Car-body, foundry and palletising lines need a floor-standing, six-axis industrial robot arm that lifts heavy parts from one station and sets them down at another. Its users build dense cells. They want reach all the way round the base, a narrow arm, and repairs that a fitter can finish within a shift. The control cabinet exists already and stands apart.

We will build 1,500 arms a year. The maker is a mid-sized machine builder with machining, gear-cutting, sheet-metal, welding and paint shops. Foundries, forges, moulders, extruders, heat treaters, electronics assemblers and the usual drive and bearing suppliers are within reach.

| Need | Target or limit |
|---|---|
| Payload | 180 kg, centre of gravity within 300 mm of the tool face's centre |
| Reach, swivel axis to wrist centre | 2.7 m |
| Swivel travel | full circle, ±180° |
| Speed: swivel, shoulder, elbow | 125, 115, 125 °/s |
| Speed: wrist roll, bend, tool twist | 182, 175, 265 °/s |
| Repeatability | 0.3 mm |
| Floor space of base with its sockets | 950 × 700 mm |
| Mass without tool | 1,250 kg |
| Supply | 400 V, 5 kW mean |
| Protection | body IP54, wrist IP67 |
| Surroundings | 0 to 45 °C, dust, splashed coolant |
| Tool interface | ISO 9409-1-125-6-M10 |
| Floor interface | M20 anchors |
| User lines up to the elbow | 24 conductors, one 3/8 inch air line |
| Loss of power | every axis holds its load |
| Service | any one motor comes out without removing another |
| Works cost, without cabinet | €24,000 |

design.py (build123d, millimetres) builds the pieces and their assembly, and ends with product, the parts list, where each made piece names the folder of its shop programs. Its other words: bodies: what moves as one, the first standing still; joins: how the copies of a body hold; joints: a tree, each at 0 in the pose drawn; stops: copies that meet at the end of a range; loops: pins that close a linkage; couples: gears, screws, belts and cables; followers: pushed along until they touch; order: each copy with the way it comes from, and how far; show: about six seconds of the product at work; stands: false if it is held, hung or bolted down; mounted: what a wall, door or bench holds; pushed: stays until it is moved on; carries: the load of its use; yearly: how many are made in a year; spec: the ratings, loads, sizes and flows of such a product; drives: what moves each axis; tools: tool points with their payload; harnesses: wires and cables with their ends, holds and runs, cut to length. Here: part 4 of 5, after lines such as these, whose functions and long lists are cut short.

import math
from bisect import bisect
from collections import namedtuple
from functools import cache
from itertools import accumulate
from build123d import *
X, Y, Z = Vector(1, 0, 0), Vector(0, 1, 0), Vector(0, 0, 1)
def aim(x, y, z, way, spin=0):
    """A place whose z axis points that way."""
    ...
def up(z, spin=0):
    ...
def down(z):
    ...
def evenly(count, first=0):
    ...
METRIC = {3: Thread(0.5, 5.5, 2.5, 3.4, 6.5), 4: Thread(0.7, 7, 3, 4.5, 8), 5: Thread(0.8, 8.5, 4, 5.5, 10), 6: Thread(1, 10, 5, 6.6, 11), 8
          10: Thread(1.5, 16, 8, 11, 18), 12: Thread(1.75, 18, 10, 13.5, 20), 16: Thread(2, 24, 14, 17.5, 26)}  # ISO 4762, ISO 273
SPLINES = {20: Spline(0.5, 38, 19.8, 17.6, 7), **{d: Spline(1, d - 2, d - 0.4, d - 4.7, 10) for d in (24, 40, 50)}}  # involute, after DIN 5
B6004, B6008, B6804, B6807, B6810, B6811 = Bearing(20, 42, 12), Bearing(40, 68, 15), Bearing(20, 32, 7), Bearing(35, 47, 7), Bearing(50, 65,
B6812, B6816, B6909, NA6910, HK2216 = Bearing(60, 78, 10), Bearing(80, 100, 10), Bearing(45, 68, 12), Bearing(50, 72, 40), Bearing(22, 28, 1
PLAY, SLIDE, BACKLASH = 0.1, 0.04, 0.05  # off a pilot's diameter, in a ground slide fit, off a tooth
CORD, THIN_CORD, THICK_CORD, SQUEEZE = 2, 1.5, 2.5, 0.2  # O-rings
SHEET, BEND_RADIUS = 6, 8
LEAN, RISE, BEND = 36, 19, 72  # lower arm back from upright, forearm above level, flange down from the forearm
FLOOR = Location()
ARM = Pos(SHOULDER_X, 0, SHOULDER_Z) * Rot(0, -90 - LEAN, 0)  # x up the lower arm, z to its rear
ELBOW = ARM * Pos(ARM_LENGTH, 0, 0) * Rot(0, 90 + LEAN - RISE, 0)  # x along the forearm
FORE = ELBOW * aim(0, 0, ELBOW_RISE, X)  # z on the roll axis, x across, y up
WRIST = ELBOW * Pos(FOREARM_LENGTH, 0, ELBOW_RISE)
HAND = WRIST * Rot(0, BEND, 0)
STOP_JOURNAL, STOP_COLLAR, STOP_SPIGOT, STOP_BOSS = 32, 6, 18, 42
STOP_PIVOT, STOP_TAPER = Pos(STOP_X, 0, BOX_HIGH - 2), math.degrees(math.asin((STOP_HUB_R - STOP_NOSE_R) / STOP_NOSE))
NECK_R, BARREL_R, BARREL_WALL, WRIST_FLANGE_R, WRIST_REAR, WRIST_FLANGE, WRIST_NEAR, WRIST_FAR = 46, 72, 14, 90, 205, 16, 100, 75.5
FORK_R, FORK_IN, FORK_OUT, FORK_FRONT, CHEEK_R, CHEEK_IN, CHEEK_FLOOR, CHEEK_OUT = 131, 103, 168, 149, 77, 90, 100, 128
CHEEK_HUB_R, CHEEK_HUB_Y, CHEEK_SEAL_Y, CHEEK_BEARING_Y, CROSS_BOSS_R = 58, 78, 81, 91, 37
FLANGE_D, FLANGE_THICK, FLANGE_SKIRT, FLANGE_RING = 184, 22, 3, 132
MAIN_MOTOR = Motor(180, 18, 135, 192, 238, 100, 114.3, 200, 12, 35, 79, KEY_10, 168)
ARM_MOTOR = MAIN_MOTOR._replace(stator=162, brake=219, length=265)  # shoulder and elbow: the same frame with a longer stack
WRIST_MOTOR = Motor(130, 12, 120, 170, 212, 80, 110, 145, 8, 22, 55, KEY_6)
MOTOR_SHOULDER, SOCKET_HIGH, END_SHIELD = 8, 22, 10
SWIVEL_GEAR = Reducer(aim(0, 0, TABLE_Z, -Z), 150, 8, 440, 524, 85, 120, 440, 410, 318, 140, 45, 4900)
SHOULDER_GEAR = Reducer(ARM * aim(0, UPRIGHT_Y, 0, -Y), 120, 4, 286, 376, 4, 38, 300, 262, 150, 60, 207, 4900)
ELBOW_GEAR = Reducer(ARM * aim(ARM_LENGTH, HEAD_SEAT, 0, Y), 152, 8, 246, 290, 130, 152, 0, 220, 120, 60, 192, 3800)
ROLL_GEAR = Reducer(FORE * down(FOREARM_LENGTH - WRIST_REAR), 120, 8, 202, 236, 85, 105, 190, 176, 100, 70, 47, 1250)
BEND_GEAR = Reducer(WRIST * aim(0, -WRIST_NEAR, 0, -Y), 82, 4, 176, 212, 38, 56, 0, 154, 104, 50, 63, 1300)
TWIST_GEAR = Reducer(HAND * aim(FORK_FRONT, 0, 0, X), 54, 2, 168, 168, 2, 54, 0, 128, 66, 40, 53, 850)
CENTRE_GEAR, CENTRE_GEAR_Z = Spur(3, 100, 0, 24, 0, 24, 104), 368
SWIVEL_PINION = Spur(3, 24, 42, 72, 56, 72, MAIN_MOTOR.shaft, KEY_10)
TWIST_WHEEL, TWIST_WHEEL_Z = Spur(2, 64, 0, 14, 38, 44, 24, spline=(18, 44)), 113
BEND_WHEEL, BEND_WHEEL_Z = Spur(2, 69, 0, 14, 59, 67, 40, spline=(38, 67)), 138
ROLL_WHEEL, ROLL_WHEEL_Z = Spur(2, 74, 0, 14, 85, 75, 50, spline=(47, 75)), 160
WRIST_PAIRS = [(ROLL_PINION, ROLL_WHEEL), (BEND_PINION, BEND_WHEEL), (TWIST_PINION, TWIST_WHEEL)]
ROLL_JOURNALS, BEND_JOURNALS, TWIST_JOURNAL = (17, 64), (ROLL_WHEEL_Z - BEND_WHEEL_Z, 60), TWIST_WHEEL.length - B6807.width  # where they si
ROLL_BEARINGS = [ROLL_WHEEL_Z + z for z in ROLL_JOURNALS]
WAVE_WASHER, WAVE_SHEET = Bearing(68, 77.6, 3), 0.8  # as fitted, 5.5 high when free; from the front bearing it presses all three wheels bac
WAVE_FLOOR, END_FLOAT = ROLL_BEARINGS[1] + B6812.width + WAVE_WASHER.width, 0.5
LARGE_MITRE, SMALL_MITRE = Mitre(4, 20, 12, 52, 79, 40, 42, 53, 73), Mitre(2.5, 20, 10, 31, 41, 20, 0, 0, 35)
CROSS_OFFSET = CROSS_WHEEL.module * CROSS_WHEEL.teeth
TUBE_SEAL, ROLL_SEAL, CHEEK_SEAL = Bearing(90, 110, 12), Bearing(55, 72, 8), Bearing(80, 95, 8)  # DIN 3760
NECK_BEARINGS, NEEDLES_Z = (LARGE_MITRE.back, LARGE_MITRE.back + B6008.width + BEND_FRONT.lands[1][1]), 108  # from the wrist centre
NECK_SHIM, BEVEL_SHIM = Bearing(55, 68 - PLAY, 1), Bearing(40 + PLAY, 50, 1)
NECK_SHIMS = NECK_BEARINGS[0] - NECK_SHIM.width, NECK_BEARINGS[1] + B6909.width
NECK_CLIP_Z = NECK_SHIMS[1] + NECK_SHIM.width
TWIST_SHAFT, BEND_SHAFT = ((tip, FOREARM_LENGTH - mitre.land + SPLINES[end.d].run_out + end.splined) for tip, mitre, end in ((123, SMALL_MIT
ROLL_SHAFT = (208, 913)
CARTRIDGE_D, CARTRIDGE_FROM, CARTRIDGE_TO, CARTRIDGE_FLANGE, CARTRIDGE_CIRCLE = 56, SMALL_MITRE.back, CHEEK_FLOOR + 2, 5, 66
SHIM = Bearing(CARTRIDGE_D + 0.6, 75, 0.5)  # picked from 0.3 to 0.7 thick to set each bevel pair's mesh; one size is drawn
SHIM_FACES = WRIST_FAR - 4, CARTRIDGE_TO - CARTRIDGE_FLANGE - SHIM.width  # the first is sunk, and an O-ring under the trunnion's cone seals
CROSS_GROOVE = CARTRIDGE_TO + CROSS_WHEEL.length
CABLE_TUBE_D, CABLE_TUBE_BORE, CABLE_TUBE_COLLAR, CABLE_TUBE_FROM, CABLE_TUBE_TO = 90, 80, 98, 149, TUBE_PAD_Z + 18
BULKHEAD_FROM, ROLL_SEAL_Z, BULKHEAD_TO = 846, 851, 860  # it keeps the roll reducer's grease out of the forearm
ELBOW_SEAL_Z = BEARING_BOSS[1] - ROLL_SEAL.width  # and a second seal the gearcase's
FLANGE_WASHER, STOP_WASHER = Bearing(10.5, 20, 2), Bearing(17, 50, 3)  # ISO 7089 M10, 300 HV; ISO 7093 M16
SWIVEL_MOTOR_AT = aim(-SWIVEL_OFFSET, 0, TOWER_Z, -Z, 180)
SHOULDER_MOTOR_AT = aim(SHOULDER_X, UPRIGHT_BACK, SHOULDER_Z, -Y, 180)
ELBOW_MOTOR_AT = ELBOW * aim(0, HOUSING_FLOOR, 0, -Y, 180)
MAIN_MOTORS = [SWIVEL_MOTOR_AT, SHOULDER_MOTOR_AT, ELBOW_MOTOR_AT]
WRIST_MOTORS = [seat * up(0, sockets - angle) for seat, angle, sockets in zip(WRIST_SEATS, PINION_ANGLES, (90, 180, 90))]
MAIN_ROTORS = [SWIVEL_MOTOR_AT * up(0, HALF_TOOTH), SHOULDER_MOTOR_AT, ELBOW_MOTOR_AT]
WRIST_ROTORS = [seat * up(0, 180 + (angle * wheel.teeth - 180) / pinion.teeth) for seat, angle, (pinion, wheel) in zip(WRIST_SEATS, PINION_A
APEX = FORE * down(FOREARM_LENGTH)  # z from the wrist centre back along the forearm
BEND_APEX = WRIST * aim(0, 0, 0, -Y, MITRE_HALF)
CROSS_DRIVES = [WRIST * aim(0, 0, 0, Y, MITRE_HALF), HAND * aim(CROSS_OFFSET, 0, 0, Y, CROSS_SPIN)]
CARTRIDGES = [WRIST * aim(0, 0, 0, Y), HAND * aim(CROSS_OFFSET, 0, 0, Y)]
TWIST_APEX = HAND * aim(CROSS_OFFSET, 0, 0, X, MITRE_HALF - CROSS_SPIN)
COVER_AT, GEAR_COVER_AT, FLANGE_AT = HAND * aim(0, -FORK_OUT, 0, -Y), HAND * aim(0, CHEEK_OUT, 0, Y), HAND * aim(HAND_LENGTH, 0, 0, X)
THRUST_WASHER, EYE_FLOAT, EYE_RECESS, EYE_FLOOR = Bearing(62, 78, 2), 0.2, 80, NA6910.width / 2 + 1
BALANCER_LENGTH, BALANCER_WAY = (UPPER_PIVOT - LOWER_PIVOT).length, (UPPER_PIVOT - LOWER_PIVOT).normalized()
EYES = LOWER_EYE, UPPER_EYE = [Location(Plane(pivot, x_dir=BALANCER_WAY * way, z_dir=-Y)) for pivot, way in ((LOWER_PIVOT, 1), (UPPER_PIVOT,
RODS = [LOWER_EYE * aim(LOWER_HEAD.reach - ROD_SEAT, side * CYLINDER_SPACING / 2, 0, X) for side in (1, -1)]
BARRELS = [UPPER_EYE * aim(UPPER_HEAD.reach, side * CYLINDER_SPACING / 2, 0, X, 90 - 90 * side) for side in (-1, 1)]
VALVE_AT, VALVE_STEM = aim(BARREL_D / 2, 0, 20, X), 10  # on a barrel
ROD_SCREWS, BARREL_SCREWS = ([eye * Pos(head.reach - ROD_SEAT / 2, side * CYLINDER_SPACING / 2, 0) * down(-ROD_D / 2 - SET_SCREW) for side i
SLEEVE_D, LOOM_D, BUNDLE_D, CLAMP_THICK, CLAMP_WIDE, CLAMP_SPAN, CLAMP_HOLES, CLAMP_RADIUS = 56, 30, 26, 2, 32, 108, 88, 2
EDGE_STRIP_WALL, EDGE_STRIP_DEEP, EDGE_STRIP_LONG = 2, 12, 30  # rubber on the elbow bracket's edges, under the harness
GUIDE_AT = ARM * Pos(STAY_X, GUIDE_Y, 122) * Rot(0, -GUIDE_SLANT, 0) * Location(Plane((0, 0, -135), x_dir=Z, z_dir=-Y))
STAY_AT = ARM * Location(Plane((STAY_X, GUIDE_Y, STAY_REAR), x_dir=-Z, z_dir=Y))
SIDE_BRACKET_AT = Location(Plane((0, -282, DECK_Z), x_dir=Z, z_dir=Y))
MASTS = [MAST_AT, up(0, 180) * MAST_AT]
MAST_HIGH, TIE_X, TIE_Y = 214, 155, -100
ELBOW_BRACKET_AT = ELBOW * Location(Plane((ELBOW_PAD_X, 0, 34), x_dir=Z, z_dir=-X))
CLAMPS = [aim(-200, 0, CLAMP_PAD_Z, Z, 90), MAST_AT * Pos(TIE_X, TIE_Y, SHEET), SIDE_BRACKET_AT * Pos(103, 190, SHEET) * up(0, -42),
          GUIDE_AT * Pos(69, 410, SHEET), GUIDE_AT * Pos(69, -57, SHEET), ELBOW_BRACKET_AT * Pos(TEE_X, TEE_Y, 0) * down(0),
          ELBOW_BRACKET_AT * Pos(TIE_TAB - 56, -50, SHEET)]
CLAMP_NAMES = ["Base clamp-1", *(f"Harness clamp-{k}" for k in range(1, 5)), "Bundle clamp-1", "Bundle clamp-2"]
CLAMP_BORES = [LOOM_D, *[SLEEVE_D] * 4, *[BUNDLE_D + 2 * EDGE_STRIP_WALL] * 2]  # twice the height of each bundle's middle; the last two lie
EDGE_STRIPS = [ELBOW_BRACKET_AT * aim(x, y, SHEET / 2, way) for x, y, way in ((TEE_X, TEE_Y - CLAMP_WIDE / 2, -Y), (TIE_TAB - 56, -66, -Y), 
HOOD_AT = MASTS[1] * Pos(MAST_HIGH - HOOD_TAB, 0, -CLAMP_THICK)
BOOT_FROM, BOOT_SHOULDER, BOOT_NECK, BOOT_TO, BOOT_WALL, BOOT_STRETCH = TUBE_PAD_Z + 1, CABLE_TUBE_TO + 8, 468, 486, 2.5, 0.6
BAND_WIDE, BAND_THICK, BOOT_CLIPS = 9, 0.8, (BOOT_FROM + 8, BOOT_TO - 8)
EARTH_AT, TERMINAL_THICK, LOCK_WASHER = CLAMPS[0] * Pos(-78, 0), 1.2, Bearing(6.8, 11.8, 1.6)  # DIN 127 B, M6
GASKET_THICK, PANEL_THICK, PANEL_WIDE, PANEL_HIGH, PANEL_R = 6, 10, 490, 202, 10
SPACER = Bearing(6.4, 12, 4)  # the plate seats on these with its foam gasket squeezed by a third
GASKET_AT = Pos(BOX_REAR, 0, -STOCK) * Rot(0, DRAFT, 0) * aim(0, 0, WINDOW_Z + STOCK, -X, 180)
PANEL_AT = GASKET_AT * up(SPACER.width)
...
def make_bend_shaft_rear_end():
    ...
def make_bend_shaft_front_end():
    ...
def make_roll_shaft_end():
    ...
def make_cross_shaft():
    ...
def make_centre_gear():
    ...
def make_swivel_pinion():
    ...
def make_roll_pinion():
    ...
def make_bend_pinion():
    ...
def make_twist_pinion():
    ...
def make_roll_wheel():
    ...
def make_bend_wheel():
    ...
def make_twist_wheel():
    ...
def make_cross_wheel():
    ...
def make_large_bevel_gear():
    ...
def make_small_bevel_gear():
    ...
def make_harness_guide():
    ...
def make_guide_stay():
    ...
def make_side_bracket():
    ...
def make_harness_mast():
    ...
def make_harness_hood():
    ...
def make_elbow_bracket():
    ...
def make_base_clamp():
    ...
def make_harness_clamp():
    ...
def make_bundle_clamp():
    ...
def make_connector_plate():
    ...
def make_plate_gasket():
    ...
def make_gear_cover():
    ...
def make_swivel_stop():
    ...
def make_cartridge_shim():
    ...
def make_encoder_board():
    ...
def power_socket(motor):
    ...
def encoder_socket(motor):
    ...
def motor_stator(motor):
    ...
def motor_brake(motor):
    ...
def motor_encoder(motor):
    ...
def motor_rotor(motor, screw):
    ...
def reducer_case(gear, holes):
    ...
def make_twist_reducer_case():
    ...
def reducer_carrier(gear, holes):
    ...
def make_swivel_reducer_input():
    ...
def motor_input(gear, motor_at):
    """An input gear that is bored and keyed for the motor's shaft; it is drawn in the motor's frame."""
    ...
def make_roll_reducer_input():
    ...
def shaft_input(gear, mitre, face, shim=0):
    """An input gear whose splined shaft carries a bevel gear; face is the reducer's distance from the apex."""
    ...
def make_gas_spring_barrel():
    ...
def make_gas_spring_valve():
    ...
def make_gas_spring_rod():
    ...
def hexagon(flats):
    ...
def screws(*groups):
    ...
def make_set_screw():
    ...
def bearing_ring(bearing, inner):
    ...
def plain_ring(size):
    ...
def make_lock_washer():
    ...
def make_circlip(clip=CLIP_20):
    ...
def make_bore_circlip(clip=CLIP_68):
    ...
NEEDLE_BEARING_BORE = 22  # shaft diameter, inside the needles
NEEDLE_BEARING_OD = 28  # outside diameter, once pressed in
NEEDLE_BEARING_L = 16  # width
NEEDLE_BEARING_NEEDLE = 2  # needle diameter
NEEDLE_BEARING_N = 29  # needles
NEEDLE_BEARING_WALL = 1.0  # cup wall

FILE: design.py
def make_needle_bearing_cup():
    with BuildPart() as cup:
        Cylinder(NEEDLE_BEARING_OD / 2, NEEDLE_BEARING_L)
        fillet(cup.edges().filter_by(GeomType.CIRCLE), 0.8 * NEEDLE_BEARING_WALL)  # drawn and rolled over
        Cylinder(NEEDLE_BEARING_OD / 2 - NEEDLE_BEARING_WALL, NEEDLE_BEARING_L - 2 * NEEDLE_BEARING_WALL, mode=Mode.SUBTRACT)
        Cylinder(NEEDLE_BEARING_BORE / 2 + 0.2 * NEEDLE_BEARING_NEEDLE, NEEDLE_BEARING_L, mode=Mode.SUBTRACT)  # the lips keep the cage in
    return Pos(0, 0, NEEDLE_BEARING_L / 2) * cup.part


def make_needle_bearing_needles():
    middle, room = (NEEDLE_BEARING_BORE + NEEDLE_BEARING_NEEDLE) / 2, NEEDLE_BEARING_L - 2 * NEEDLE_BEARING_WALL
    with BuildPart() as needles:
        Cylinder(middle + 0.25 * NEEDLE_BEARING_NEEDLE, room - 0.2)  # the cage
        Cylinder(middle - 0.2 * NEEDLE_BEARING_NEEDLE, room, mode=Mode.SUBTRACT)
        with PolarLocations(middle, NEEDLE_BEARING_N):
            Cylinder(NEEDLE_BEARING_NEEDLE / 2 - 0.01, room - 0.4 * NEEDLE_BEARING_NEEDLE - 0.6)
    return Pos(0, 0, NEEDLE_BEARING_L / 2) * needles.part


def make_wave_washer():
    def wave(r, half=(WAVE_WASHER.width - WAVE_SHEET) / 2):
        return Edge.make_spline([(r * math.cos(a), r * math.sin(a), half + half * math.cos(3 * a)) for a in map(math.radians, evenly(36))], periodic=True)

    with BuildPart() as part:
        extrude(Face.make_surface_from_curves(wave(WAVE_WASHER.bore / 2), wave(WAVE_WASHER.outside / 2)), WAVE_SHEET, dir=Z)
    return part.part


def seated(cord):
    """How far the middle of a squeezed O-ring lies from the spigot and from the joint face."""
    return cord * (1 - SQUEEZE) / 2


@cache
def o_ring(spigot, cord):
    with BuildPart() as part:
        Torus(spigot / 2 + seated(cord), cord / 2)
    return part.part


def o_rings(name):
    spigot, cord, faces = O_RINGS[name]
    return [face * up(seated(cord)) * o_ring(spigot, cord) for face in faces]


def shaft_seal(size):
    r, outer, wide = size.bore / 2, size.outside / 2, size.width
    with BuildPart() as part:
        turned([(r + 2, 0), (outer, 0), (outer, wide), (outer - 2, wide), (outer - 2, 2.5), (r + 3.5, 2.5), (r + 3, wide - 2), (r, wide - 3), (r, wide - 4)])
    return part.part


def make_grease_plug():
    with BuildPart() as part:
        with Locations((0, 0, -PLUG_LONG / 2)):  # the thread tapers 1:16
            Cone(PLUG_D / 2 - PLUG_LONG / 64, PLUG_D / 2 + PLUG_LONG / 64, PLUG_LONG)
        chamfer(part.edges().group_by(Axis.Z)[0] + part.edges().group_by(Axis.Z)[-1], 0.6)
        extrude(hexagon(5), -4, mode=Mode.SUBTRACT)
    return part.part


def make_dowel():
    with BuildPart() as part:
        turned([(0, 0), *stepped([(DOWEL_D, 0, DOWEL_LONG)]), (0, DOWEL_LONG)])
    return part.part


def make_edge_strip():
    """It clips over a sheet's edge, which lies at z = 0."""
    inner, outer = SHEET / 2, SHEET / 2 + EDGE_STRIP_WALL
    with BuildPart() as part:
        block(outline([(-outer, -EDGE_STRIP_DEEP), (-inner, -EDGE_STRIP_DEEP), (-inner, 0), (inner, 0), (inner, -EDGE_STRIP_DEEP), (outer, -EDGE_STRIP_DEEP), (outer, EDGE_STRIP_WALL, 3), (-outer, EDGE_STRIP_WALL, 3)]),
              -EDGE_STRIP_LONG / 2, EDGE_STRIP_LONG / 2, aim(0, 0, 0, X))
    return part.part


def make_bumper():
    with BuildPart() as part:
        turned([(0, -BUMPER_STUD), (4, -BUMPER_STUD), (4, 0), (BUMPER_D / 2, 0), (BUMPER_D / 2, BUMPER_HIGH, 4), (0, BUMPER_HIGH)])
    return part.part


def hose_clip(d):
    with BuildPart() as part:
        rod(d + 2 * BAND_THICK, -BAND_WIDE / 2, BAND_WIDE / 2, up(0, 180), bore=d)
        block(oblong(d / 2 + BAND_THICK / 4, d / 2 + 10, -8, 8, 2), -6, 6)
        block(hexagon(7), 8, 14, aim(d / 2 + 5.5, 0, 0, Y))
    return part.part


def make_standoff():
    with BuildPart() as part:
        block(hexagon(5.5), -STANDOFF, 0)
        rod(3, -STANDOFF - 5, -STANDOFF)
        rod(3, -7, 0, mode=Mode.SUBTRACT)
    return part.part


def make_main_socket():
    half, high = MAIN_SOCKET_CUT[0] / 2, MAIN_SOCKET_CUT[1] / 2
    with BuildPart() as part:
        block(oblong(-half - 15, half + 15, -high - 5, high + 5, 4), 0, 5)
        block(oblong(-half - 4, half + 4, -high - 3, high + 3, 4), 5, 29)
        block(oblong(1 - half, half - 1, 1 - high, high - 1, 3), -16, 0)
        block(oblong(1 - half, half - 1, 1 - high, high - 1, 3), 18, 29, mode=Mode.SUBTRACT)
        for x in (-36, 36):
            rod(7, -high - 9, high + 9, aim(x, 0, 18, Y))
        drill(through(SOCKET_SCREWS), MAIN_SOCKET_AT)
    return part.part


def bulkhead(d, flats, bore):
    """A panel fitting with a hexagon collar."""
    with BuildPart() as part:
        rod(d, -20, 20)
        block(hexagon(flats), 0, 5)
        rod(bore, 6 if bore > 12 else -20, 20, mode=Mode.SUBTRACT)
    return part.part


def lock_nut(d, flats):
    with BuildPart() as part:
        block(hexagon(flats), 0, 5)
        rod(d, 0, 5, mode=Mode.SUBTRACT)
    return part.part


# ---------------------------------------------------------------- assembly


def reducer_holes(axis, case, carrier):
    return case + locating(f"{axis} reducer case"), carrier + locating(f"{axis} reducer carrier")


SWIVEL_HOLES = reducer_holes("Swivel", through(SWIVEL_CASE_SCREWS) + ported(SWIVEL_PORTS), tapped(TURNTABLE_SCREWS) + tapped(WELL_SCREWS))
SHOULDER_HOLES = reducer_holes("Shoulder", tapped(SHOULDER_SCREWS, 34), tapped(SHOULDER_CARRIER_SCREWS))
ELBOW_HOLES = reducer_holes("Elbow", through(ELBOW_CASE_SCREWS), tapped(ELBOW_SCREWS))
ROLL_HOLES = reducer_holes("Roll", through(ROLL_CASE_SCREWS), tapped(WRIST_SCREWS))
BEND_HOLES = reducer_holes("Bend", through(BEND_CASE_SCREWS) + through(BEND_CARRIER_SCREWS, 16), through(BEND_CARRIER_SCREWS, 14))
TWIST_HOLES = reducer_holes("Twist", tapped(FLANGE_SCREWS) + through(TWIST_CARRIER_SCREWS, 14) + ported(TWIST_PORTS), through(TWIST_CARRIER_SCREWS, 12))
SMALL_BEARINGS = [APEX * up(SMALL_MITRE.back), *(drive * up(z) for drive in CROSS_DRIVES for z in (CARTRIDGE_FROM, CARTRIDGE_TO - B6004.width))]
LARGE_BEARINGS = [CARTRIDGES[0] * up(CHEEK_BEARING_Y), FORE * up(ROLL_BEARINGS[0])]
O_RINGS = {  # spigot, cord, and the joint faces, looking into their bores
    "Main motor O-ring": (MAIN_MOTOR.pilot, THIN_CORD, MAIN_MOTORS),
    "Wrist motor O-ring": (WRIST_MOTOR.pilot, THIN_CORD, WRIST_MOTORS),
    "Swivel O-ring": (SWIVEL_GEAR.spigot, CORD, [SWIVEL_GEAR.at * down(0)]),
    "Shoulder O-ring": (SHOULDER_GEAR.spigot, CORD, [SHOULDER_GEAR.at * down(0)]),
    "Shoulder case O-ring": (SHOULDER_GEAR.pilot, CORD, [SHOULDER_GEAR.at * up(SHOULDER_GEAR.flange_to)]),
    "Elbow O-ring": (ELBOW_GEAR.spigot, CORD, [ELBOW_GEAR.at * down(0), ELBOW_GEAR.at * up(ELBOW_GEAR.length)]),
    "Roll O-ring": (ROLL_GEAR.spigot, CORD, [ROLL_GEAR.at * down(0)]),
    "Roll case O-ring": (ROLL_GEAR.pilot, CORD, [ROLL_GEAR.at * up(ROLL_GEAR.flange_to)]),
    "Bend O-ring": (BEND_GEAR.spigot, CORD, [BEND_GEAR.at * down(0)]),
    "Bend case O-ring": (BEND_GEAR.body, CORD, [BEND_GEAR.at * down(BEND_GEAR.flange_from)]),
    "Trunnion O-ring": (SHIM.outside + 1, THICK_CORD, [CARTRIDGES[0] * up(SHIM_FACES[0])]),
    "Twist O-ring": (TWIST_GEAR.spigot, CORD, [TWIST_GEAR.at * down(0)]),
    "Cover O-ring": (BEND_GEAR.flange + 2, THIN_CORD, [COVER_AT * down(0)]),
    "Flange O-ring": (FLANGE_RING, CORD, [TWIST_GEAR.at * down(TWIST_GEAR.length)]),
}  # the flat joints of the motor plate, the forearm's root and the gear cover take liquid gasket, which is no piece here

if __name__ == "__main__":
    arm_stator, arm_brake, arm_encoder, arm_rotor = motor_stator(ARM_MOTOR), motor_brake(ARM_MOTOR), motor_encoder(ARM_MOTOR), motor_rotor(ARM_MOTOR, 10)
    wrist_stator, wrist_brake, wrist_encoder, wrist_rotor = motor_stator(WRIST_MOTOR), motor_brake(WRIST_MOTOR), motor_encoder(WRIST_MOTOR), motor_rotor(WRIST_MOTOR, 8)
    large_bevel, small_bevel, cross_wheel, cross_shaft, shim = make_large_bevel_gear(), make_small_bevel_gear(), make_cross_wheel(), make_cross_shaft(), make_cartridge_shim()
    pin, barrel, gas_rod, clamp, keeper, small_washer = make_balancer_pin(), make_gas_spring_barrel(), make_gas_spring_rod(), make_harness_clamp(), make_balancer_keeper(), make_small_end_washer()
    mast, bundle_clamp, circlip, roll_seal, roll_end = make_harness_mast(), make_bundle_clamp(), make_circlip(), shaft_seal(ROLL_SEAL), make_roll_shaft_end()
    grease_plug, dowel, bumper, standoff, set_screw = make_grease_plug(), make_dowel(), make_bumper(), make_standoff(), make_set_screw()
    user_socket, user_nut, air_fitting, air_nut = bulkhead(USER_SOCKET_D, 30, 20), lock_nut(USER_SOCKET_D, 30), bulkhead(AIR_FITTING_D, 24, 6), lock_nut(AIR_FITTING_D, 24)

    assembly = Compound(children=[
        FLOOR * make_base(),  # Base-1
        GASKET_AT * up((SPACER.width - GASKET_THICK) / 2) * make_plate_gasket(),  # Plate gasket-1
        *[place * up(-PANEL_SCREWS.grip) * plain_ring(SPACER) for place in PANEL_SCREWS.places],  # Plate spacer
        PANEL_AT * make_connector_plate(),  # Connector plate-1
        *screws(PANEL_SCREWS),  # Connector plate screw
        MAIN_SOCKET_AT * make_main_socket(),  # Main socket-1
        *screws(SOCKET_SCREWS),  # Socket screw
        *[place * user_socket for place in USER_SOCKETS],  # User socket
        *[place * down(-wall) * user_nut for place, wall in zip(USER_SOCKETS, (PANEL_THICK, SHEET))],  # User socket nut
        *[place * air_fitting for place in AIR_FITTINGS],  # Air fitting
        *[place * down(-wall) * air_nut for place, wall in zip(AIR_FITTINGS, (PANEL_THICK, SHEET))],  # Air fitting nut
        *[BOARD_AT * Pos(x, y) * standoff for x, y in BOARD_HOLES],  # Standoff
        BOARD_AT * make_encoder_board(),  # Encoder board-1
        *screws(BOARD_SCREWS),  # Board screw
        STOP_PIVOT * make_stop_bush(),  # Stop bush-1
        STOP_PIVOT * up(STOP_COLLAR + PLAY) * make_swivel_stop(),  # Swivel stop-1
        STOP_WASHER_AT * plain_ring(STOP_WASHER),  # Stop washer-1
        EARTH_AT * up(TERMINAL_THICK) * make_lock_washer(),  # Earth lock washer-1
        *screws(EARTH_SCREW),  # Earth screw
        *screws(STOP_SCREW),  # Stop screw
        SWIVEL_GEAR.at * reducer_case(SWIVEL_GEAR, SWIVEL_HOLES[0]),  # Swivel reducer case-1
        SWIVEL_GEAR.at * reducer_carrier(SWIVEL_GEAR, SWIVEL_HOLES[1]),  # Swivel reducer carrier-1
        SWIVEL_GEAR.at * make_swivel_reducer_input(),  # Swivel reducer input-1
        *screws(SWIVEL_CASE_SCREWS),  # Swivel case screw
        SWIVEL_GEAR.at * down(SWIVEL_GEAR.length - 3) * shaft_seal(TUBE_SEAL),  # Tube seal-1
        up(CENTRE_GEAR_Z) * make_centre_gear(),  # Centre gear-1
        *screws(CENTRE_GEAR_SCREWS),  # Centre gear screw
        FLOOR * make_turntable(),  # Turntable-1
        *screws(TURNTABLE_SCREWS),  # Turntable screw
        *screws(WELL_SCREWS),  # Well screw
        FLOOR * make_cable_tube(),  # Cable tube-1
        *[place * make_tube_liner() for place in (up(CABLE_TUBE_TO), down(CABLE_TUBE_FROM))],  # Tube liner
        FLOOR * make_cable_boot(),  # Cable boot-1
        up(BOOT_CLIPS[0], -90) * hose_clip(CABLE_TUBE_COLLAR - BOOT_STRETCH + 2 * BOOT_WALL),  # Large hose clip-1
        up(BOOT_CLIPS[1], -90) * hose_clip(LOOM_D + 2 * BOOT_WALL),  # Small hose clip-1
        SWIVEL_MOTOR_AT * motor_stator(MAIN_MOTOR),  # Main motor stator-1
        SWIVEL_MOTOR_AT * motor_brake(MAIN_MOTOR),  # Main motor brake-1
        SWIVEL_MOTOR_AT * motor_encoder(MAIN_MOTOR),  # Main motor encoder-1
        MAIN_ROTORS[0] * motor_rotor(MAIN_MOTOR, 10),  # Main motor rotor-1
        SHOULDER_MOTOR_AT * arm_stator,  # Shoulder motor stator-1
        SHOULDER_MOTOR_AT * arm_brake,  # Shoulder motor brake-1
        SHOULDER_MOTOR_AT * arm_encoder,  # Shoulder motor encoder-1
        MAIN_ROTORS[1] * arm_rotor,  # Shoulder motor rotor-1
        ELBOW_MOTOR_AT * arm_stator,  # Elbow motor stator-1
        ELBOW_MOTOR_AT * arm_brake,  # Elbow motor brake-1
        ELBOW_MOTOR_AT * arm_encoder,  # Elbow motor encoder-1
        MAIN_ROTORS[2] * arm_rotor,  # Elbow motor rotor-1
        *screws(SWIVEL_MOTOR_SCREWS, SHOULDER_MOTOR_SCREWS, ELBOW_MOTOR_SCREWS),  # Main motor screw
        MAIN_ROTORS[0] * up(MOTOR_SHOULDER) * make_swivel_pinion(),  # Swivel pinion-1
        LARGE_WASHERS[0] * make_large_end_washer(),  # Large end washer-1
        *screws(END_SCREWS),  # End screw
        SHOULDER_GEAR.at * reducer_case(SHOULDER_GEAR, SHOULDER_HOLES[0]),  # Shoulder reducer case-1
        SHOULDER_GEAR.at * reducer_carrier(SHOULDER_GEAR, SHOULDER_HOLES[1]),  # Shoulder reducer carrier-1
        SHOULDER_MOTOR_AT * motor_input(SHOULDER_GEAR, SHOULDER_MOTOR_AT),  # Shoulder reducer input-1
        *screws(SHOULDER_CARRIER_SCREWS),  # Shoulder carrier screw
        ARM * make_lower_arm(),  # Lower arm-1
        *screws(SHOULDER_SCREWS),  # Shoulder screw
        *[eye * pin for eye in EYES],  # Balancer pin
        *[eye * keeper for eye in EYES],  # Balancer keeper
        *[eye * up(z) * plain_ring(THRUST_WASHER) for z in (PIN_FACE, EYE_FLOOR + EYE_FLOAT) for eye in EYES],  # Thrust washer
        *[eye * up(-NA6910.width / 2) * bearing_ring(NA6910, True) for eye in EYES],  # Needle bearing inner ring
        *[eye * up(-NA6910.width / 2) * bearing_ring(NA6910, False) for eye in EYES],  # Needle bearing outer ring
        LOWER_EYE * make_lower_balancer_head(),  # Lower balancer head-1
        UPPER_EYE * make_upper_balancer_head(),  # Upper balancer head-1
        LOWER_EYE * make_lower_balancer_cap(),  # Lower balancer cap-1
        UPPER_EYE * make_upper_balancer_cap(),  # Upper balancer cap-1
        *screws(LOWER_CAP_SCREWS, UPPER_CAP_SCREWS),  # Cap screw
        *[place * barrel for place in BARRELS],  # Gas spring barrel
        *[place * VALVE_AT * make_gas_spring_valve() for place in BARRELS],  # Gas spring valve
        *[place * gas_rod for place in RODS],  # Gas spring rod
        *[place * up(-PLAY / 2) * set_screw for place in ROD_SCREWS + BARREL_SCREWS],  # Set screw
        ELBOW_GEAR.at * reducer_case(ELBOW_GEAR, ELBOW_HOLES[0]),  # Elbow reducer case-1
        ELBOW_GEAR.at * reducer_carrier(ELBOW_GEAR, ELBOW_HOLES[1]),  # Elbow reducer carrier-1
        ELBOW_MOTOR_AT * motor_input(ELBOW_GEAR, ELBOW_MOTOR_AT),  # Elbow reducer input-1
        *screws(ELBOW_SCREWS),  # Elbow screw
        *screws(ELBOW_CASE_SCREWS),  # Elbow case screw
        ELBOW * make_elbow_housing(),  # Elbow housing-1
        FORE * make_motor_plate(),  # Motor plate-1
        *screws(PLATE_SCREWS),  # Motor plate screw
        *[place * up(-DOWEL_LONG / 2) * dowel for place, _, _ in DOWELS],  # Dowel
        *[place * wrist_stator for place in WRIST_MOTORS],  # Wrist motor stator
        *[place * wrist_brake for place in WRIST_MOTORS],  # Wrist motor brake
        *[place * wrist_encoder for place in WRIST_MOTORS],  # Wrist motor encoder
        *[place * wrist_rotor for place in WRIST_ROTORS],  # Wrist motor rotor
        *screws(WRIST_MOTOR_SCREWS),  # Wrist motor screw
        WRIST_ROTORS[0] * up(MOTOR_SHOULDER) * make_roll_pinion(),  # Roll pinion-1
        WRIST_ROTORS[1] * up(MOTOR_SHOULDER) * make_bend_pinion(),  # Bend pinion-1
        WRIST_ROTORS[2] * up(MOTOR_SHOULDER) * make_twist_pinion(),  # Twist pinion-1
        *[place * small_washer for place in SMALL_WASHERS],  # Small end washer
        *screws(ROLL_PINION_SCREW),  # Long pinion screw
        *screws(PINION_SCREWS),  # Pinion screw
        FORE * up(ROLL_WHEEL_Z) * make_roll_wheel(),  # Roll wheel-1
        FORE * up(BEND_WHEEL_Z) * make_bend_wheel(),  # Bend wheel-1
        FORE * up(TWIST_WHEEL_Z) * make_twist_wheel(),  # Twist wheel-1
        FORE * make_roll_shaft(),  # Roll shaft-1
        *[FORE * place * roll_end for place in (up(ROLL_SHAFT[0]), down(ROLL_SHAFT[1]))],  # Roll shaft end
        FORE * make_bend_shaft(),  # Bend shaft-1
        FORE * up(BEND_SHAFT[0]) * make_bend_shaft_rear_end(),  # Bend shaft rear end-1
        FORE * down(BEND_SHAFT[1]) * make_bend_shaft_front_end(),  # Bend shaft front end-1
        FORE * make_twist_shaft(),  # Twist shaft-1
        FORE * up(TWIST_SHAFT[0]) * make_twist_shaft_rear_end(),  # Twist shaft rear end-1
        FORE * down(TWIST_SHAFT[1]) * make_twist_shaft_front_end(),  # Twist shaft front end-1
        APEX * up(NEEDLES_Z) * make_needle_bearing_cup(),  # Needle cup-1
        APEX * up(NEEDLES_Z) * make_needle_bearing_needles(),  # Needle cage-1
        *[drive * up(CROSS_GROOVE + PLAY / 2) * circlip for drive in CROSS_DRIVES],  # Circlip
        *[place * bearing_ring(B6004, True) for place in SMALL_BEARINGS],  # Bearing 6004 inner ring
        *[place * bearing_ring(B6004, False) for place in SMALL_BEARINGS],  # Bearing 6004 outer ring
        APEX * up(NECK_BEARINGS[0]) * bearing_ring(B6008, True),  # Bearing 6008 inner ring-1
        APEX * up(NECK_BEARINGS[0]) * bearing_ring(B6008, False),  # Bearing 6008 outer ring-1
        APEX * up(NECK_BEARINGS[1]) * bearing_ring(B6909, True),  # Bearing 6909 inner ring-1
        APEX * up(NECK_BEARINGS[1]) * bearing_ring(B6909, False),  # Bearing 6909 outer ring-1
        FORE * up(TWIST_WHEEL_Z) * bearing_ring(B6804, True),  # Bearing 6804 inner ring-1
        FORE * up(TWIST_WHEEL_Z) * bearing_ring(B6804, False),  # Bearing 6804 outer ring-1
        FORE * up(TWIST_WHEEL_Z + TWIST_JOURNAL) * bearing_ring(B6807, True),  # Bearing 6807 inner ring-1
        FORE * up(TWIST_WHEEL_Z + TWIST_JOURNAL) * bearing_ring(B6807, False),  # Bearing 6807 outer ring-1
        FORE * up(BEND_WHEEL_Z + BEND_JOURNALS[0]) * bearing_ring(B6811, True),  # Bearing 6811 inner ring-1
        FORE * up(BEND_WHEEL_Z + BEND_JOURNALS[0]) * bearing_ring(B6811, False),  # Bearing 6811 outer ring-1
        FORE * up(BEND_WHEEL_Z + BEND_JOURNALS[1]) * bearing_ring(B6810, True),  # Bearing 6810 inner ring-1
        FORE * up(BEND_WHEEL_Z + BEND_JOURNALS[1]) * bearing_ring(B6810, False),  # Bearing 6810 outer ring-1
        FORE * up(ROLL_BEARINGS[1]) * bearing_ring(B6812, True),  # Bearing 6812 inner ring-1
        FORE * up(ROLL_BEARINGS[1]) * bearing_ring(B6812, False),  # Bearing 6812 outer ring-1
        *[place * bearing_ring(B6816, True) for place in LARGE_BEARINGS],  # Bearing 6816 inner ring
        *[place * bearing_ring(B6816, False) for place in LARGE_BEARINGS],  # Bearing 6816 outer ring
        FORE * down(WAVE_FLOOR) * make_wave_washer(),  # Wave washer-1
        FORE * make_forearm(),  # Forearm-1
        *screws(FOREARM_SCREWS),  # Forearm screw
        *[place * down(0) * plain_ring(FLANGE_WASHER) for place in FOREARM_SCREWS.places + WRIST_SCREWS.places],  # Flange washer
        *[FORE * place * roll_seal for place in (up(ROLL_SEAL_Z), down(ELBOW_SEAL_Z + ROLL_SEAL.width))],  # Roll seal
        ROLL_GEAR.at * reducer_case(ROLL_GEAR, ROLL_HOLES[0]),  # Roll reducer case-1
        ROLL_GEAR.at * reducer_carrier(ROLL_GEAR, ROLL_HOLES[1]),  # Roll reducer carrier-1
        ROLL_GEAR.at * make_roll_reducer_input(),  # Roll reducer input-1
        *screws(ROLL_CASE_SCREWS),  # Roll case screw
        WRIST * make_wrist_housing(),  # Wrist housing-1
        *screws(WRIST_SCREWS),  # Wrist screw
        *[APEX * up(z) * plain_ring(NECK_SHIM) for z in NECK_SHIMS],  # Neck shim
        APEX * up(NECK_CLIP_Z) * make_bore_circlip(),  # Bore circlip-1
        BEND_APEX * up(LARGE_MITRE.back) * plain_ring(BEVEL_SHIM),  # Bevel shim-1
        *[place * large_bevel for place in (APEX, BEND_APEX)],  # Large bevel gear
        *[place * small_bevel for place in (APEX, *CROSS_DRIVES, TWIST_APEX)],  # Small bevel gear
        CARTRIDGES[0] * make_trunnion_cartridge(),  # Trunnion cartridge-1
        CARTRIDGES[1] * make_bearing_cartridge(),  # Bearing cartridge-1
        *[place * up(face) * shim for place, face in zip(CARTRIDGES, SHIM_FACES)],  # Cartridge shim
        *screws(TRUNNION_SCREWS),  # Trunnion screw
        *screws(CARTRIDGE_SCREWS),  # Cartridge screw
        CARTRIDGES[0] * up(CHEEK_SEAL_Y) * shaft_seal(CHEEK_SEAL),  # Cheek seal-1
        *[place * cross_shaft for place in CROSS_DRIVES],  # Cross shaft
        *[place * up(CARTRIDGE_TO) * cross_wheel for place in CROSS_DRIVES],  # Cross wheel
        BEND_GEAR.at * reducer_case(BEND_GEAR, BEND_HOLES[0]),  # Bend reducer case-1
        BEND_GEAR.at * reducer_carrier(BEND_GEAR, BEND_HOLES[1]),  # Bend reducer carrier-1

        BEND_APEX * up(WRIST_NEAR) * shaft_input(BEND_GEAR, LARGE_MITRE, WRIST_NEAR, BEVEL_SHIM.width),  # Bend reducer input-1
        *screws(BEND_CARRIER_SCREWS),  # Bend carrier screw
        *screws(BEND_CASE_SCREWS),  # Bend case screw
        HAND * make_fork(),  # Fork-1
        COVER_AT * make_wrist_cover(),  # Wrist cover-1
        GEAR_COVER_AT * make_gear_cover(),  # Gear cover-1
        *screws(COVER_SCREWS, GEAR_COVER_SCREWS),  # Cover screw
        TWIST_GEAR.at * make_twist_reducer_case(),  # Twist reducer case-1
        TWIST_GEAR.at * reducer_carrier(TWIST_GEAR, TWIST_HOLES[1]),  # Twist reducer carrier-1
        TWIST_APEX * up(FORK_FRONT - CROSS_OFFSET) * shaft_input(TWIST_GEAR, SMALL_MITRE, FORK_FRONT - CROSS_OFFSET),  # Twist reducer input-1
        *screws(TWIST_CARRIER_SCREWS),  # Twist carrier screw
        FLANGE_AT * make_tool_flange(),  # Tool flange-1
        *screws(FLANGE_SCREWS),  # Flange screw
        *[place * up(2) * grease_plug for place, _ in PORTS],  # Grease plug
        *o_rings("Main motor O-ring"),  # Main motor O-ring
        *o_rings("Wrist motor O-ring"),  # Wrist motor O-ring
        *o_rings("Swivel O-ring"),  # Swivel O-ring
        *o_rings("Shoulder O-ring"),  # Shoulder O-ring
        *o_rings("Shoulder case O-ring"),  # Shoulder case O-ring
        *o_rings("Elbow O-ring"),  # Elbow O-ring
        *o_rings("Roll O-ring"),  # Roll O-ring
        *o_rings("Roll case O-ring"),  # Roll case O-ring
        *o_rings("Bend O-ring"),  # Bend O-ring
        *o_rings("Bend case O-ring"),  # Bend case O-ring
        *o_rings("Trunnion O-ring"),  # Trunnion O-ring
        *o_rings("Twist O-ring"),  # Twist O-ring
        *o_rings("Cover O-ring"),  # Cover O-ring
        *o_rings("Flange O-ring"),  # Flange O-ring
        *[place * bumper for place in BUMPERS],  # Bumper
        *[place * mast for place in MASTS],  # Harness mast
        HOOD_AT * make_harness_hood(),  # Harness hood-1
        *screws(HOOD_SCREWS),  # Hood screw
        SIDE_BRACKET_AT * make_side_bracket(),  # Side bracket-1
        GUIDE_AT * make_harness_guide(),  # Harness guide-1
        STAY_AT * make_guide_stay(),  # Guide stay-1
        *screws(GUIDE_SCREWS),  # Guide screw
        ELBOW_BRACKET_AT * make_elbow_bracket(),  # Elbow bracket-1
        *[place * make_edge_strip() for place in EDGE_STRIPS],  # Edge strip
        *screws(MAST_SCREWS),  # Mast screw
        *screws(SIDE_BRACKET_SCREWS, STAY_SCREWS, ELBOW_BRACKET_SCREWS),  # Bracket screw
        *[place * clamp for place in CLAMPS[1:5]],  # Harness clamp
        CLAMPS[0] * make_base_clamp(),  # Base clamp-1
        *[place * bundle_clamp for place in CLAMPS[5:]],  # Bundle clamp
        *screws(clamp_screws(CLAMPS)),  # Clamp screw
    ])


# ---------------------------------------------------------------- wiring
# The cabinet (380 to 480 V, 5 kVA) holds the six servo drives, the brake outputs and the two-channel stop circuit. All of it comes in at the main socket:
#   400 V drives 1 to 3, 10 to 13 A  -> four cores of 4 mm2 -> swivel, shoulder and elbow motors
#   400 V drives 4 to 6, 4.5 A each  -> four cores of 1.5 mm2 -> roll, bend and twist motors
#   24 V brake outputs, 1.2 A each   -> two cores of 0.75 mm2; a stop drops them with the drives, and the springs brake
#   5 V 0.6 A and six data pairs     -> trunk -> encoder board (fuse, 3.6 V cells) -> 6 x 0.14 screened -> each encoder
#   screens of trunk and encoders    -> drain wire on each plug's last pin -> board -> standoffs -> earthed connector plate
#   24 user lines with earth, air    -> from the connector plate to the elbow bracket
# The power cores are loose, fine-stranded and PTFE-insulated, so that they slide on each other. All cross the swivel as one bundle on its axis;
# with a loop in the base it has 1.3 m free, and twists 140 degrees a metre each way.


def xyz(vector):
    return [round(c, 6) for c in vector]


def spots(frame, *points):
    return [xyz((frame * Pos(point)).position) for point in points]


def heading(frame, *way):
    return xyz(((frame * Pos(way)).position - frame.position).normalized())


def encoder_nets(motor):
    return ["+5V", "GND", f"{motor}_DP", f"{motor}_DN", "VBAT", "SHIELD"]


def plug(on, by, place, **more):
    return {"on": on, "by": by, "at": xyz(place.position), "out": heading(place, 0, 0, 1), **more}


def motor_ends(k):
    """The two angled plugs on a motor, and its encoder's plug on the board."""
    name, (size, copy, motor, _), place = MOTOR_NAMES[k], SERVOS[k], [*MAIN_MOTORS, *WRIST_MOTORS][k]
    return {f"{name} power": plug(f"{size} motor brake-{copy}", "M23 6", place * power_socket(motor), exit=PLUG_EXITS[k], keyed=f"insert coding {k + 1}"),
            f"{name} encoder": plug(f"{size} motor encoder-{copy}", "M17 6", place * encoder_socket(motor), exit=PLUG_EXITS[k], keyed=f"insert coding {k + 1}"),
            f"{name} board": {"board": "Encoder board-1", "ref": f"J{k + 1}", "keyed": f"marker sleeve {name}"}}


def motor_wires(k):
    name, section, amps = MOTOR_NAMES[k], 4 if k < 3 else 1.5, SERVOS[k][-1]
    cores = [(f"{name}_U", section, "brown", amps), (f"{name}_V", section, "black", amps), ("PE", section, "green-yellow", 0), (f"{name}_BRAKE", 0.75, "red", 1.2), ("BRAKE_0V", 0.75, "blue", 1.2), (f"{name}_W", section, "grey", amps)]
    return [[net, f"power.{6 * k + pin}", f"{name} power.{pin}", f"{size} mm2 PTFE flex 600 V {colour}", load] for pin, (net, size, colour, load) in enumerate(cores, 1)]


def motor_lead(*via):
    """Loose power cores reach their motor in a sleeve."""
    return {"via": list(via), "cover": "sleeve"} if via[-1].endswith("power") else list(via)


def straight_cable(kind, start, end, nets, amps, first=1):
    return {"kind": kind, "from": start, "to": end, "cores": [[net, str(pin), str(pin), "green-yellow" if net == "PE" else COLOURS[(pin - first) % len(COLOURS)], amps] for pin, net in enumerate(nets, first)]}


MOTOR_NAMES = "SLURBT"  # swivel, lower arm, upper arm, roll, bend, twist
SERVOS = [("Main", 1, MAIN_MOTOR, 10), *((size, 1, ARM_MOTOR, 13) for size in ("Shoulder", "Elbow")), *(("Wrist", k, WRIST_MOTOR, 4.5) for k in (1, 2, 3))]  # kind, copy, sizes, amps
COLOURS = ["red", "black", "green", "yellow", "grey", "pink", "blue", "white", "brown", "violet"]
TRUNK_NETS = ["VIN", "GND", *(net for motor in MOTOR_NAMES for net in encoder_nets(motor)[2:4]), "SHIELD"]
USER_NETS = [f"USER{k}" for k in range(1, 25)]
PLUG_EXITS = [xyz(Y), xyz(-Y), heading(ELBOW, 0, 0, 1), heading(ELBOW, -1, 0, 0), heading(ELBOW, -1, 0, 1), heading(ELBOW, -1, 0, 0)]
SLEEVE = "grey conduit 42"
HARNESSES = [{
    "name": "Arm", "after": "Air fitting nut-2",
    "ends": {
        "power": plug("Main socket-1", "heavy-duty 37", MAIN_SOCKET_AT * Pos(15, 0) * down(-16), drawn="Main socket-1", amps=16, mm2=6, fitted_in_place=True),
        "signal": plug("Main socket-1", "heavy-duty 15", MAIN_SOCKET_AT * Pos(-42, 0) * down(-16), drawn="Main socket-1", amps=5),
        "trunk": {"board": "Encoder board-1", "ref": "J7"},
        "earth": {"on": "Earth screw-1", "by": "ring M6", "at": xyz(EARTH_AT.position), "out": xyz(-X), "row": xyz(Z), "after": "Earth screw-1"},
        **{f"user {k}": plug(f"User socket-{k}", "M23 26", place * down(-20), drawn=f"User socket-{k}", fitted_in_place=True) for k, place in enumerate(USER_SOCKETS, 1)},
        **{f"air {k}": plug(f"Air fitting-{k}", "fitting", place * down(-20), drawn=f"Air fitting-{k}") for k, place in enumerate(AIR_FITTINGS, 1)},
        **{name: end for k in range(6) for name, end in motor_ends(k).items()},
    },
    "holds": {
        **{f"clamp {k}": {"by": name, "at": xyz((place * up(bore / 2)).position), "along": heading(place, 0, 1, 0), "after": name}
           for k, (name, place, bore) in enumerate(zip(CLAMP_NAMES, CLAMPS, CLAMP_BORES), 1)},
        "mast tie": {"tie": "Harness mast-2", "at": spots(MASTS[1], (TIE_X, TIE_Y, SHEET + 8))[0], "along": xyz(Y)},
        "boot": {"by": "Cable boot-1", "at": [0, 0, BOOT_CLIPS[1]], "along": xyz(Z)},
        "board fan": {"at": [-345, 70, 110], "along": xyz(Y)},
    },
    "runs": [
        # Slack behind the connector plate lets it come out for a change of cells.
        {"via": ["power", 325, [-350, -30, 80], [-310, -50, 50], "clamp 1"], "cover": "ties"}, {"via": ["user 1", 380, [-330, -120, 170], "clamp 1"], "cover": "ties"}, ["air 1", 420, [-335, -190, 160], "clamp 1"],
        {"via": ["board fan", 320, [-320, 20, 170], "clamp 1"], "cover": "ties"}, ["earth", 140, "clamp 1"],
        *([f"{name} board", length, "board fan"] for name, length in zip(MOTOR_NAMES, (170, 140, 120) * 2)), ["trunk", 140, "board fan"], ["signal", 110, "board fan"],
        {"via": ["clamp 1", 1300, [-120, -40, 34], [-50, -140, 32], [60, -160, 32], [160, -70, 32], [160, 50, 34], [80, 110, 44], [15, 55, 75], [0, 0, 190], "boot"], "cover": "sleeve"},
        *({"via": ["boot", length, hold], "cover": "sleeve"} for hold, length in (("clamp 2", 165), ("mast tie", 175))),
        *(motor_lead("mast tie", length, end) for end, length in (("S power", 425), ("S encoder", 345), ("L power", 410), ("L encoder", 520))),
        {"via": ["clamp 2", 670, [30, -220, 590], [-14, -290, 530], [-34, -290, 445], [14, -268, 395], [100, -250, 396], "clamp 3"], "cover": SLEEVE},
        {"via": ["clamp 3", 620, *spots(ARM, (-45, -244, 70), (10, -240, 0), (131, -240, -32), (258, -240, -14)), "clamp 4"], "cover": SLEEVE},
        {"via": ["clamp 4", 468, "clamp 5"], "cover": SLEEVE},
        {"via": ["clamp 5", 560, *spots(ARM, (1150, -345, 60)), "clamp 6", 215, *spots(ELBOW_BRACKET_AT, (165, -145, -30)), "clamp 7"], "cover": "grey sleeve"},  # over the elbow the sleeve is unpadded
        *(motor_lead("clamp 7", length, end) for end, length in (("U power", 445), ("U encoder", 505), ("T power", 325), ("T encoder", 275))), {"via": ["clamp 7", 230, "user 2"], "cover": "sleeve"}, ["clamp 7", 260, "air 2"],
        *(motor_lead("clamp 7", length, *spots(ELBOW, point), end) for end, length, point in (("R power", 590, (-340, -65, 390)), ("R encoder", 340, (-225, -20, 380)), ("B power", 470, (-235, -70, 345)), ("B encoder", 380, (-215, -70, 320)))),
    ],
    "wires": [["PE", "power.37", "earth.1", "6 mm2 green-yellow"], ["PE", "user 1.25", "user 2.25", "0.5 mm2 PTFE flex green-yellow"], *(wire for k in range(6) for wire in motor_wires(k))],
    "cables": [
        *(straight_cable("6x0.14 screened twisted-pair robot cable", f"{name} board", f"{name} encoder", encoder_nets(name), 0.1) for name in MOTOR_NAMES),
        straight_cable("15x0.2 screened twisted-pair cable", "signal", "trunk", TRUNK_NETS, 0.6),
        *(straight_cable("3x0.2 screened robot cable", "user 1", "user 2", USER_NETS[k:k + 3], 0.5, k + 1) for k in range(0, len(USER_NETS), 3)),
        {"kind": "PU hose 9.5x6.4", "d": 9.5, "from": "air 1", "to": "air 2"},
    ],
}]


# ---------------------------------------------------------------- product

BLUE, BLACK = "#0b5cc4 gloss paint", "black paint"
IRON, GEAR_STEEL, MILD_STEEL, SHAFT_STEEL = "ductile iron", "case-hardening steel 16MnCr5", "mild steel S235", "structural steel S355"
ALUMINIUM = "aluminium A356"  # the foundry tempers it to T6, which is no step here
ALLOY_STEEL = "alloy steel 42CrMo4"  # quenched and tempered as sold
MAIN_SERVO = "AC servo motor 5 kW, 180 mm flange, 24 / 75 N m, 4000 rpm, with 24 V spring brake of 44 N m and absolute encoder"
SHOULDER_SERVO, ELBOW_SERVO = (f"AC servo motor 7 kW, 180 mm flange, 33.4 / 100 N m, 4000 rpm, with 24 V spring brake of {brake} N m and absolute encoder" for brake in (58, 44))
WRIST_SERVO = "AC servo motor 2 kW, 130 mm flange, 9.5 / 30 N m, 5000 rpm, with 24 V spring brake and absolute encoder"
GAS_SPRING = "nitrogen gas spring 50 x 28, stroke 320, 9200 to 13500 N, with plain 28 mm ends and charging valve"
MOTOR_TORQUES, EFFICIENCY = {"Main": (24, 75), "Shoulder": (33.4, 100), "Elbow": (33.4, 100), "Wrist": (9.5, 30)}, 0.85
OVERLOAD = 2.5  # a reducer's rated torque is the mean that it bears for 6000 hours of turning; it holds, starts and stops so many times as much
SWIVEL_STAGE, ROLL_STAGE, BEND_STAGE, TWIST_STAGE = (wheel.teeth / pinion.teeth for pinion, wheel in ((SWIVEL_PINION, CENTRE_GEAR), *WRIST_PAIRS))
ELBOW_ANGLE = RISE - LEAN
AXES = ("swivel", "shoulder", "elbow", "roll", "bend", "twist")
# It takes a part from a low station on its left, rolls its wrist half a turn, and sets it down on its right: the six axes, then seconds.
CYCLE = [(55, 50, 10, 0, 3, 55, 1.2), (55, 78, 12, 0, 29, 55, 0.8), (55, 40, 25, 0, -14, 55, 0.8), (-70, 40, 25, 180, 110, -125, 1.6), (-70, 72, 28, 180, 137, -125, 0.8), (0, 0, 0, 0, 0, 0, 1.6)]
ALONG, ACROSS, OUTWARD = FORE.z_axis.direction, FORE.y_axis.direction, HAND.x_axis.direction


def made(material, finish, *names, **more):
    return {name: {"folder": name.lower().replace(" ", "_"), "material": material, "finish": finish, **more} for name in names}


def bought(name, finish, grams, material="steel", **more):
    return {"bought": name, "material": material, "finish": finish, "grams": grams, **more}


def thread(male, d, pitch, start, end):
    return {"male": male, "d": d, "pitch": pitch, "from": [0, 0, start], "to": [0, 0, end]}


def threads(holes, frame):
    return [{"male": False, "d": hole.d, "pitch": hole.pitch, "from": xyz((frame.inverse() * hole.at).position), "to": xyz((frame.inverse() * hole.at * up(-hole.depth)).position)} for hole in holes if hole.pitch]


def reducer_pieces(axis, gear, kilograms, holes, input_holes=()):
    name = f"two-stage cycloidal reducer {gear.flange} mm, {gear.ratio}:1, {gear.torque} N m, with main bearings and seals"
    return {f"{axis} reducer {part}": bought(name, finish, round(kilograms * share), threads=threads(drilled, gear.at))
            for part, finish, share, drilled in zip(("case", "carrier", "input"), (BLUE, BLUE, "ground steel"), (350, 610, 40), (*holes, input_holes))}


def motor_pieces(size, name, kilograms, motor, screw):
    rotor = bought(name, "ground steel", 250 * kilograms, threads=[thread(False, screw, METRIC[screw].pitch, motor.reach, motor.reach - 24)])
    return {f"{size} motor rotor": rotor, **{f"{size} motor {part}": bought(name, BLACK, share * kilograms) for part, share in (("stator", 520), ("brake", 200), ("encoder", 30))}}


def bearing_pieces(piece, name, grams):
    return {f"{piece} {part} ring": bought(name, "ground steel", round(grams * share), "bearing steel") for part, share in (("inner", 0.35), ("outer", 0.65))}


SCREW_GROUPS = {"Connector plate screw": PANEL_SCREWS, "Socket screw": SOCKET_SCREWS, "Board screw": BOARD_SCREWS, "Swivel case screw": SWIVEL_CASE_SCREWS, "Centre gear screw": CENTRE_GEAR_SCREWS,
                "Turntable screw": TURNTABLE_SCREWS, "Main motor screw": SWIVEL_MOTOR_SCREWS, "End screw": END_SCREWS, "Shoulder carrier screw": SHOULDER_CARRIER_SCREWS, "Shoulder screw": SHOULDER_SCREWS,
                "Cap screw": LOWER_CAP_SCREWS, "Elbow screw": ELBOW_SCREWS, "Elbow case screw": ELBOW_CASE_SCREWS, "Motor plate screw": PLATE_SCREWS, "Wrist motor screw": WRIST_MOTOR_SCREWS,
                "Long pinion screw": ROLL_PINION_SCREW, "Pinion screw": PINION_SCREWS, "Forearm screw": FOREARM_SCREWS, "Roll case screw": ROLL_CASE_SCREWS, "Wrist screw": WRIST_SCREWS,
                "Bend carrier screw": BEND_CARRIER_SCREWS, "Bend case screw": BEND_CASE_SCREWS, "Cover screw": COVER_SCREWS, "Twist carrier screw": TWIST_CARRIER_SCREWS, "Flange screw": FLANGE_SCREWS,
                "Earth screw": EARTH_SCREW, "Stop screw": STOP_SCREW, "Bracket screw": STAY_SCREWS, "Mast screw": MAST_SCREWS, "Guide screw": GUIDE_SCREWS, "Clamp screw": clamp_screws(CLAMPS),
                "Well screw": WELL_SCREWS, "Hood screw": HOOD_SCREWS, "Trunnion screw": TRUNNION_SCREWS, "Cartridge screw": CARTRIDGE_SCREWS}
PAINTED_OVER = ("Swivel case screw", "Turntable screw", "Shoulder screw", "Cap screw", "Elbow screw", "Elbow case screw", "Forearm screw", "Roll case screw", "Wrist screw", "Cover screw")


def some(name, first, last=None):
    return [f"{name}-{k}" for k in range(first, (last or first) + 1)]


def every(name):
    return some(name, 1, len(SCREW_GROUPS[name].places))


def ones(*names):
    return [f"{name}-1" for name in names]


def housing(size, k):
    return [f"{size} motor {part}-{k}" for part in ("stator", "brake", "encoder")]


def whole_motor(size, k):
    return [*housing(size, k), f"{size} motor rotor-{k}"]


def whole_reducer(axis):
    return [f"{axis} reducer {part}-1" for part in ("case", "carrier", "input")]


def rings(bearing, k):
    return [f"{bearing} inner ring-{k}", f"{bearing} outer ring-{k}"]


def plugs(*ports):
    return [f"Grease plug-{k}" for k, port in enumerate(PORTS, 1) if any(port is other for other in ports)]


def dowels(*pieces):
    return [f"Dowel-{k}" for k, dowel in enumerate(DOWELS, 1) if dowel.fast in pieces]


def hinge(name, on, moves, place, span=None, axis=None):
    return {"name": name, "type": "hinge", "on": on, "moves": moves, "at": xyz(place.position), "axis": xyz(axis or place.z_axis.direction), **({"range": span} if span else {})}


def main_axis(name, *more):
    return {**hinge(name, *more), "after": {other: 0 for other in AXES if other != name}}


def spindle(name, on, place):
    return hinge(name, on, name, place)


def splined(wheel, shaft, place, gear):
    return {"between": [wheel, shaft], "at": xyz((place * Pos(gear.bore / 2 - SPLINES[gear.bore].module, 0, sum(gear.spline) / 2)).position), "axis": xyz(place.z_axis.direction)}


def through_reducer(follows, drive, axis, ratio, output):
    return {"follows": follows, "drive": drive, "ratio": ratio, "between": [f"{axis} reducer input-1", f"{axis} reducer {output}-1"], "unit": True}


def meshes(follows, drive, ratio, follower, driver):
    return {"follows": follows, "drive": drive, "ratio": ratio, "between": [follower, driver]}


def servo_drive(joint, size, k, stage, gear, speed, **more):
    rated, peak = (int(min(torque * stage * gear.ratio * EFFICIENCY, OVERLOAD * gear.torque)) for torque in MOTOR_TORQUES[size])
    return {"joint": joint, "by": [f"{size} motor stator-{k}", f"{size} motor rotor-{k}"], "rated": rated, "peak": peak, "speed": speed, "brake": True, **more}


def put(copies, way=None, travel=120):
    return {"put": [copies] if isinstance(copies, str) else copies, **({"from": xyz(way), "travel": travel} if way else {})}


def led(copies, *moves):
    return {**put(copies), "path": [xyz(move) for move in moves]}


def round_the_neck(copies, travel):
    """A ring of screws or washers that comes in from above and from below."""
    return [led(half, ALONG * travel, ACROSS * way) for half, way in ((copies[:len(copies) // 2], 200), (copies[len(copies) // 2:], -200))]


def group(name, *steps):
    return {"group": name, "steps": list(steps)}


def motor_with_pinion(size, k, pinion, washer, screw, way):
    return group(f"{size} motor {k}", put(whole_motor(size, k)), put(pinion, way), put(washer, way), put(screw, way))


def cross_drive(k, cartridge):
    """A cartridge with its shaft, bearings, bevel gear and shim."""
    return group(f"cross drive {k}", put(f"Cross shaft-{k}"), put(rings("Bearing 6004", 2 * k), -Y), put(cartridge, Y), put(rings("Bearing 6004", 2 * k + 1), Y),
                 put(f"Small bevel gear-{k + 1}", -Y), put(f"Cartridge shim-{k}", -Y))


def welded_shaft(name):
    rear, front = SHAFT_ENDS[name]
    return put(name), put(rear, -ALONG, 40), put(front, ALONG, 40)


def clamp_steps(k):
    way = CLAMPS[k - 1].z_axis.direction
    return [put(CLAMP_NAMES[k - 1], way, 40), put(some("Clamp screw", 2 * k - 1, 2 * k), way, 70)]


def plug_steps(*ports):
    return [put(plugs(port), port[0].z_axis.direction, 30) for port in ports]


def dowels_for(piece):
    return [put(f"Dowel-{k}", dowel.at.z_axis.direction, 30) for k, dowel in enumerate(DOWELS, 1) if dowel.loose == piece]


BACK = PANEL_AT.z_axis.direction
SHAFT_ENDS = {"Roll shaft-1": some("Roll shaft end", 1, 2), **{f"{name}-1": ones(f"{name} rear end", f"{name} front end") for name in ("Bend shaft", "Twist shaft")}}
FOREARM_WASHERS = some("Flange washer", 1, len(FOREARM_SCREWS.places))
WRIST_WASHERS = some("Flange washer", len(FOREARM_WASHERS) + 1, len(FOREARM_WASHERS) + len(WRIST_SCREWS.places))
ORDER = [
    put("Base-1"), *dowels_for("Swivel reducer case"),
    group("swivel reducer", put(whole_reducer("Swivel")), put("Tube seal-1", -Z), put("Centre gear-1", Z), put(every("Centre gear screw"), Z), *plug_steps(*SWIVEL_PORTS)),
    put("@swivel reducer", Z, 300), put(every("Swivel case screw"), Z),
    *(put(copy, Z) for copy in ones("Stop bush", "Swivel stop", "Stop washer", "Stop screw")),
    # The cable tube and the balancer pins are pressed into the bare castings, so that no reducer bearing takes the force.
    group("turntable", put("Turntable-1"), put("Cable tube-1", Z, 320), put("Tube liner-1", Z), put("Tube liner-2", -Z), put("Balancer pin-1", -Y),
          *dowels_for("Swivel reducer carrier"), *dowels_for("Shoulder reducer carrier")),
    put("Swivel O-ring-1", Z), put("@turntable", Z, 300), put(every("Turntable screw"), Z, 100), put(every("Well screw"), Z, 200),
    *plug_steps(*TURNTABLE_PORTS), *(put(f"Bumper-{k + 1}", BUMPERS[k].z_axis.direction, 30) for k in (0, 1)),
    put("Cable boot-1", Z), put(ones("Large hose clip", "Small hose clip"), Z),
    put(some("Harness mast", 1, 2), Z), put(every("Mast screw"), Z, 30), put("Harness hood-1", Z), put(every("Hood screw"), -X),
    motor_with_pinion("Main", 1, "Swivel pinion-1", "Large end washer-1", "End screw-1", -Z), put("Main motor O-ring-1", Z), put("@Main motor 1", Z, 200), put(some("Main motor screw", 1, 4), Z),
    put("Shoulder O-ring-1", -Y), put(whole_reducer("Shoulder"), -Y, 200), put(every("Shoulder carrier screw"), Y), put("Main motor O-ring-2", Y), put(whole_motor("Shoulder", 1), Y), put(some("Main motor screw", 5, 8), Y),
    group("lower arm", put("Lower arm-1"), put("Balancer pin-2", -Y), *dowels_for("Shoulder reducer case"), *dowels_for("Elbow reducer carrier"), *(put(f"Bumper-{k + 1}", BUMPERS[k].z_axis.direction, 30) for k in (2, 3))),
    put("Shoulder case O-ring-1", -Y), put("@lower arm", -Y, 200), put(every("Shoulder screw"), -Y, 320), *plug_steps(*ARM_PORTS, *ARM_OUTLETS),
    put(some("Thrust washer", 1, 2), -Y), put("Side bracket-1", Z), put(some("Bracket screw", 1, 2), Z, 30),
    group("balancer", put("Upper balancer head-1"), *(put([f"Gas spring {part}-{k}" for part in ("barrel", "valve", "rod")], -BALANCER_WAY) for k in (1, 2)), put("Lower balancer head-1", -BALANCER_WAY),
          put(some("Set screw", 1, 4), Y), put(rings("Needle bearing", 1), -Y), put(rings("Needle bearing", 2), -Y)),
    put("@balancer", -Y, 70), put(some("Thrust washer", 3, 4), -Y), put(some("Balancer keeper", 1, 2), -Y), put(some("End screw", 2, 3), -Y),
    put(ones("Lower balancer cap", "Upper balancer cap"), -Y), put(some("Cap screw", 1, 8), -Y),
    group("elbow", put("Elbow housing-1"), *dowels_for("Elbow reducer case"), put("Elbow O-ring-2", -Y), put(whole_reducer("Elbow"), -Y), put(every("Elbow case screw"), -Y, 200),
          put("Main motor O-ring-3", Y), put(whole_motor("Elbow", 1), Y, 200), put(some("Main motor screw", 9, 12), Y),
          put("Roll seal-2", ALONG), *dowels_for("Motor plate"), *plug_steps(*HOUSING_PORTS, *HOUSING_OUTLETS)),
    put("Elbow O-ring-1", Y, 200), put("@elbow", Y, 200), put(every("Elbow screw"), -Y),
    # The gearcase is shut before the forearm goes on: the three long shafts plug into its wheels from the front.
    put("Wave washer-1", -ALONG), group("roll wheel", put("Roll wheel-1"), put(rings("Bearing 6816", 2), ALONG), put(rings("Bearing 6812", 1), ALONG)), put("@roll wheel", -ALONG),
    group("bend wheel", put("Bend wheel-1"), put(rings("Bearing 6811", 1), ALONG), put(rings("Bearing 6810", 1), ALONG)), put("@bend wheel", -ALONG),
    group("twist wheel", put("Twist wheel-1"), put(rings("Bearing 6804", 1), -ALONG), put(rings("Bearing 6807", 1), ALONG)), put("@twist wheel", -ALONG),
    put("Motor plate-1", -ALONG, 60), put(every("Motor plate screw"), -ALONG, 80),
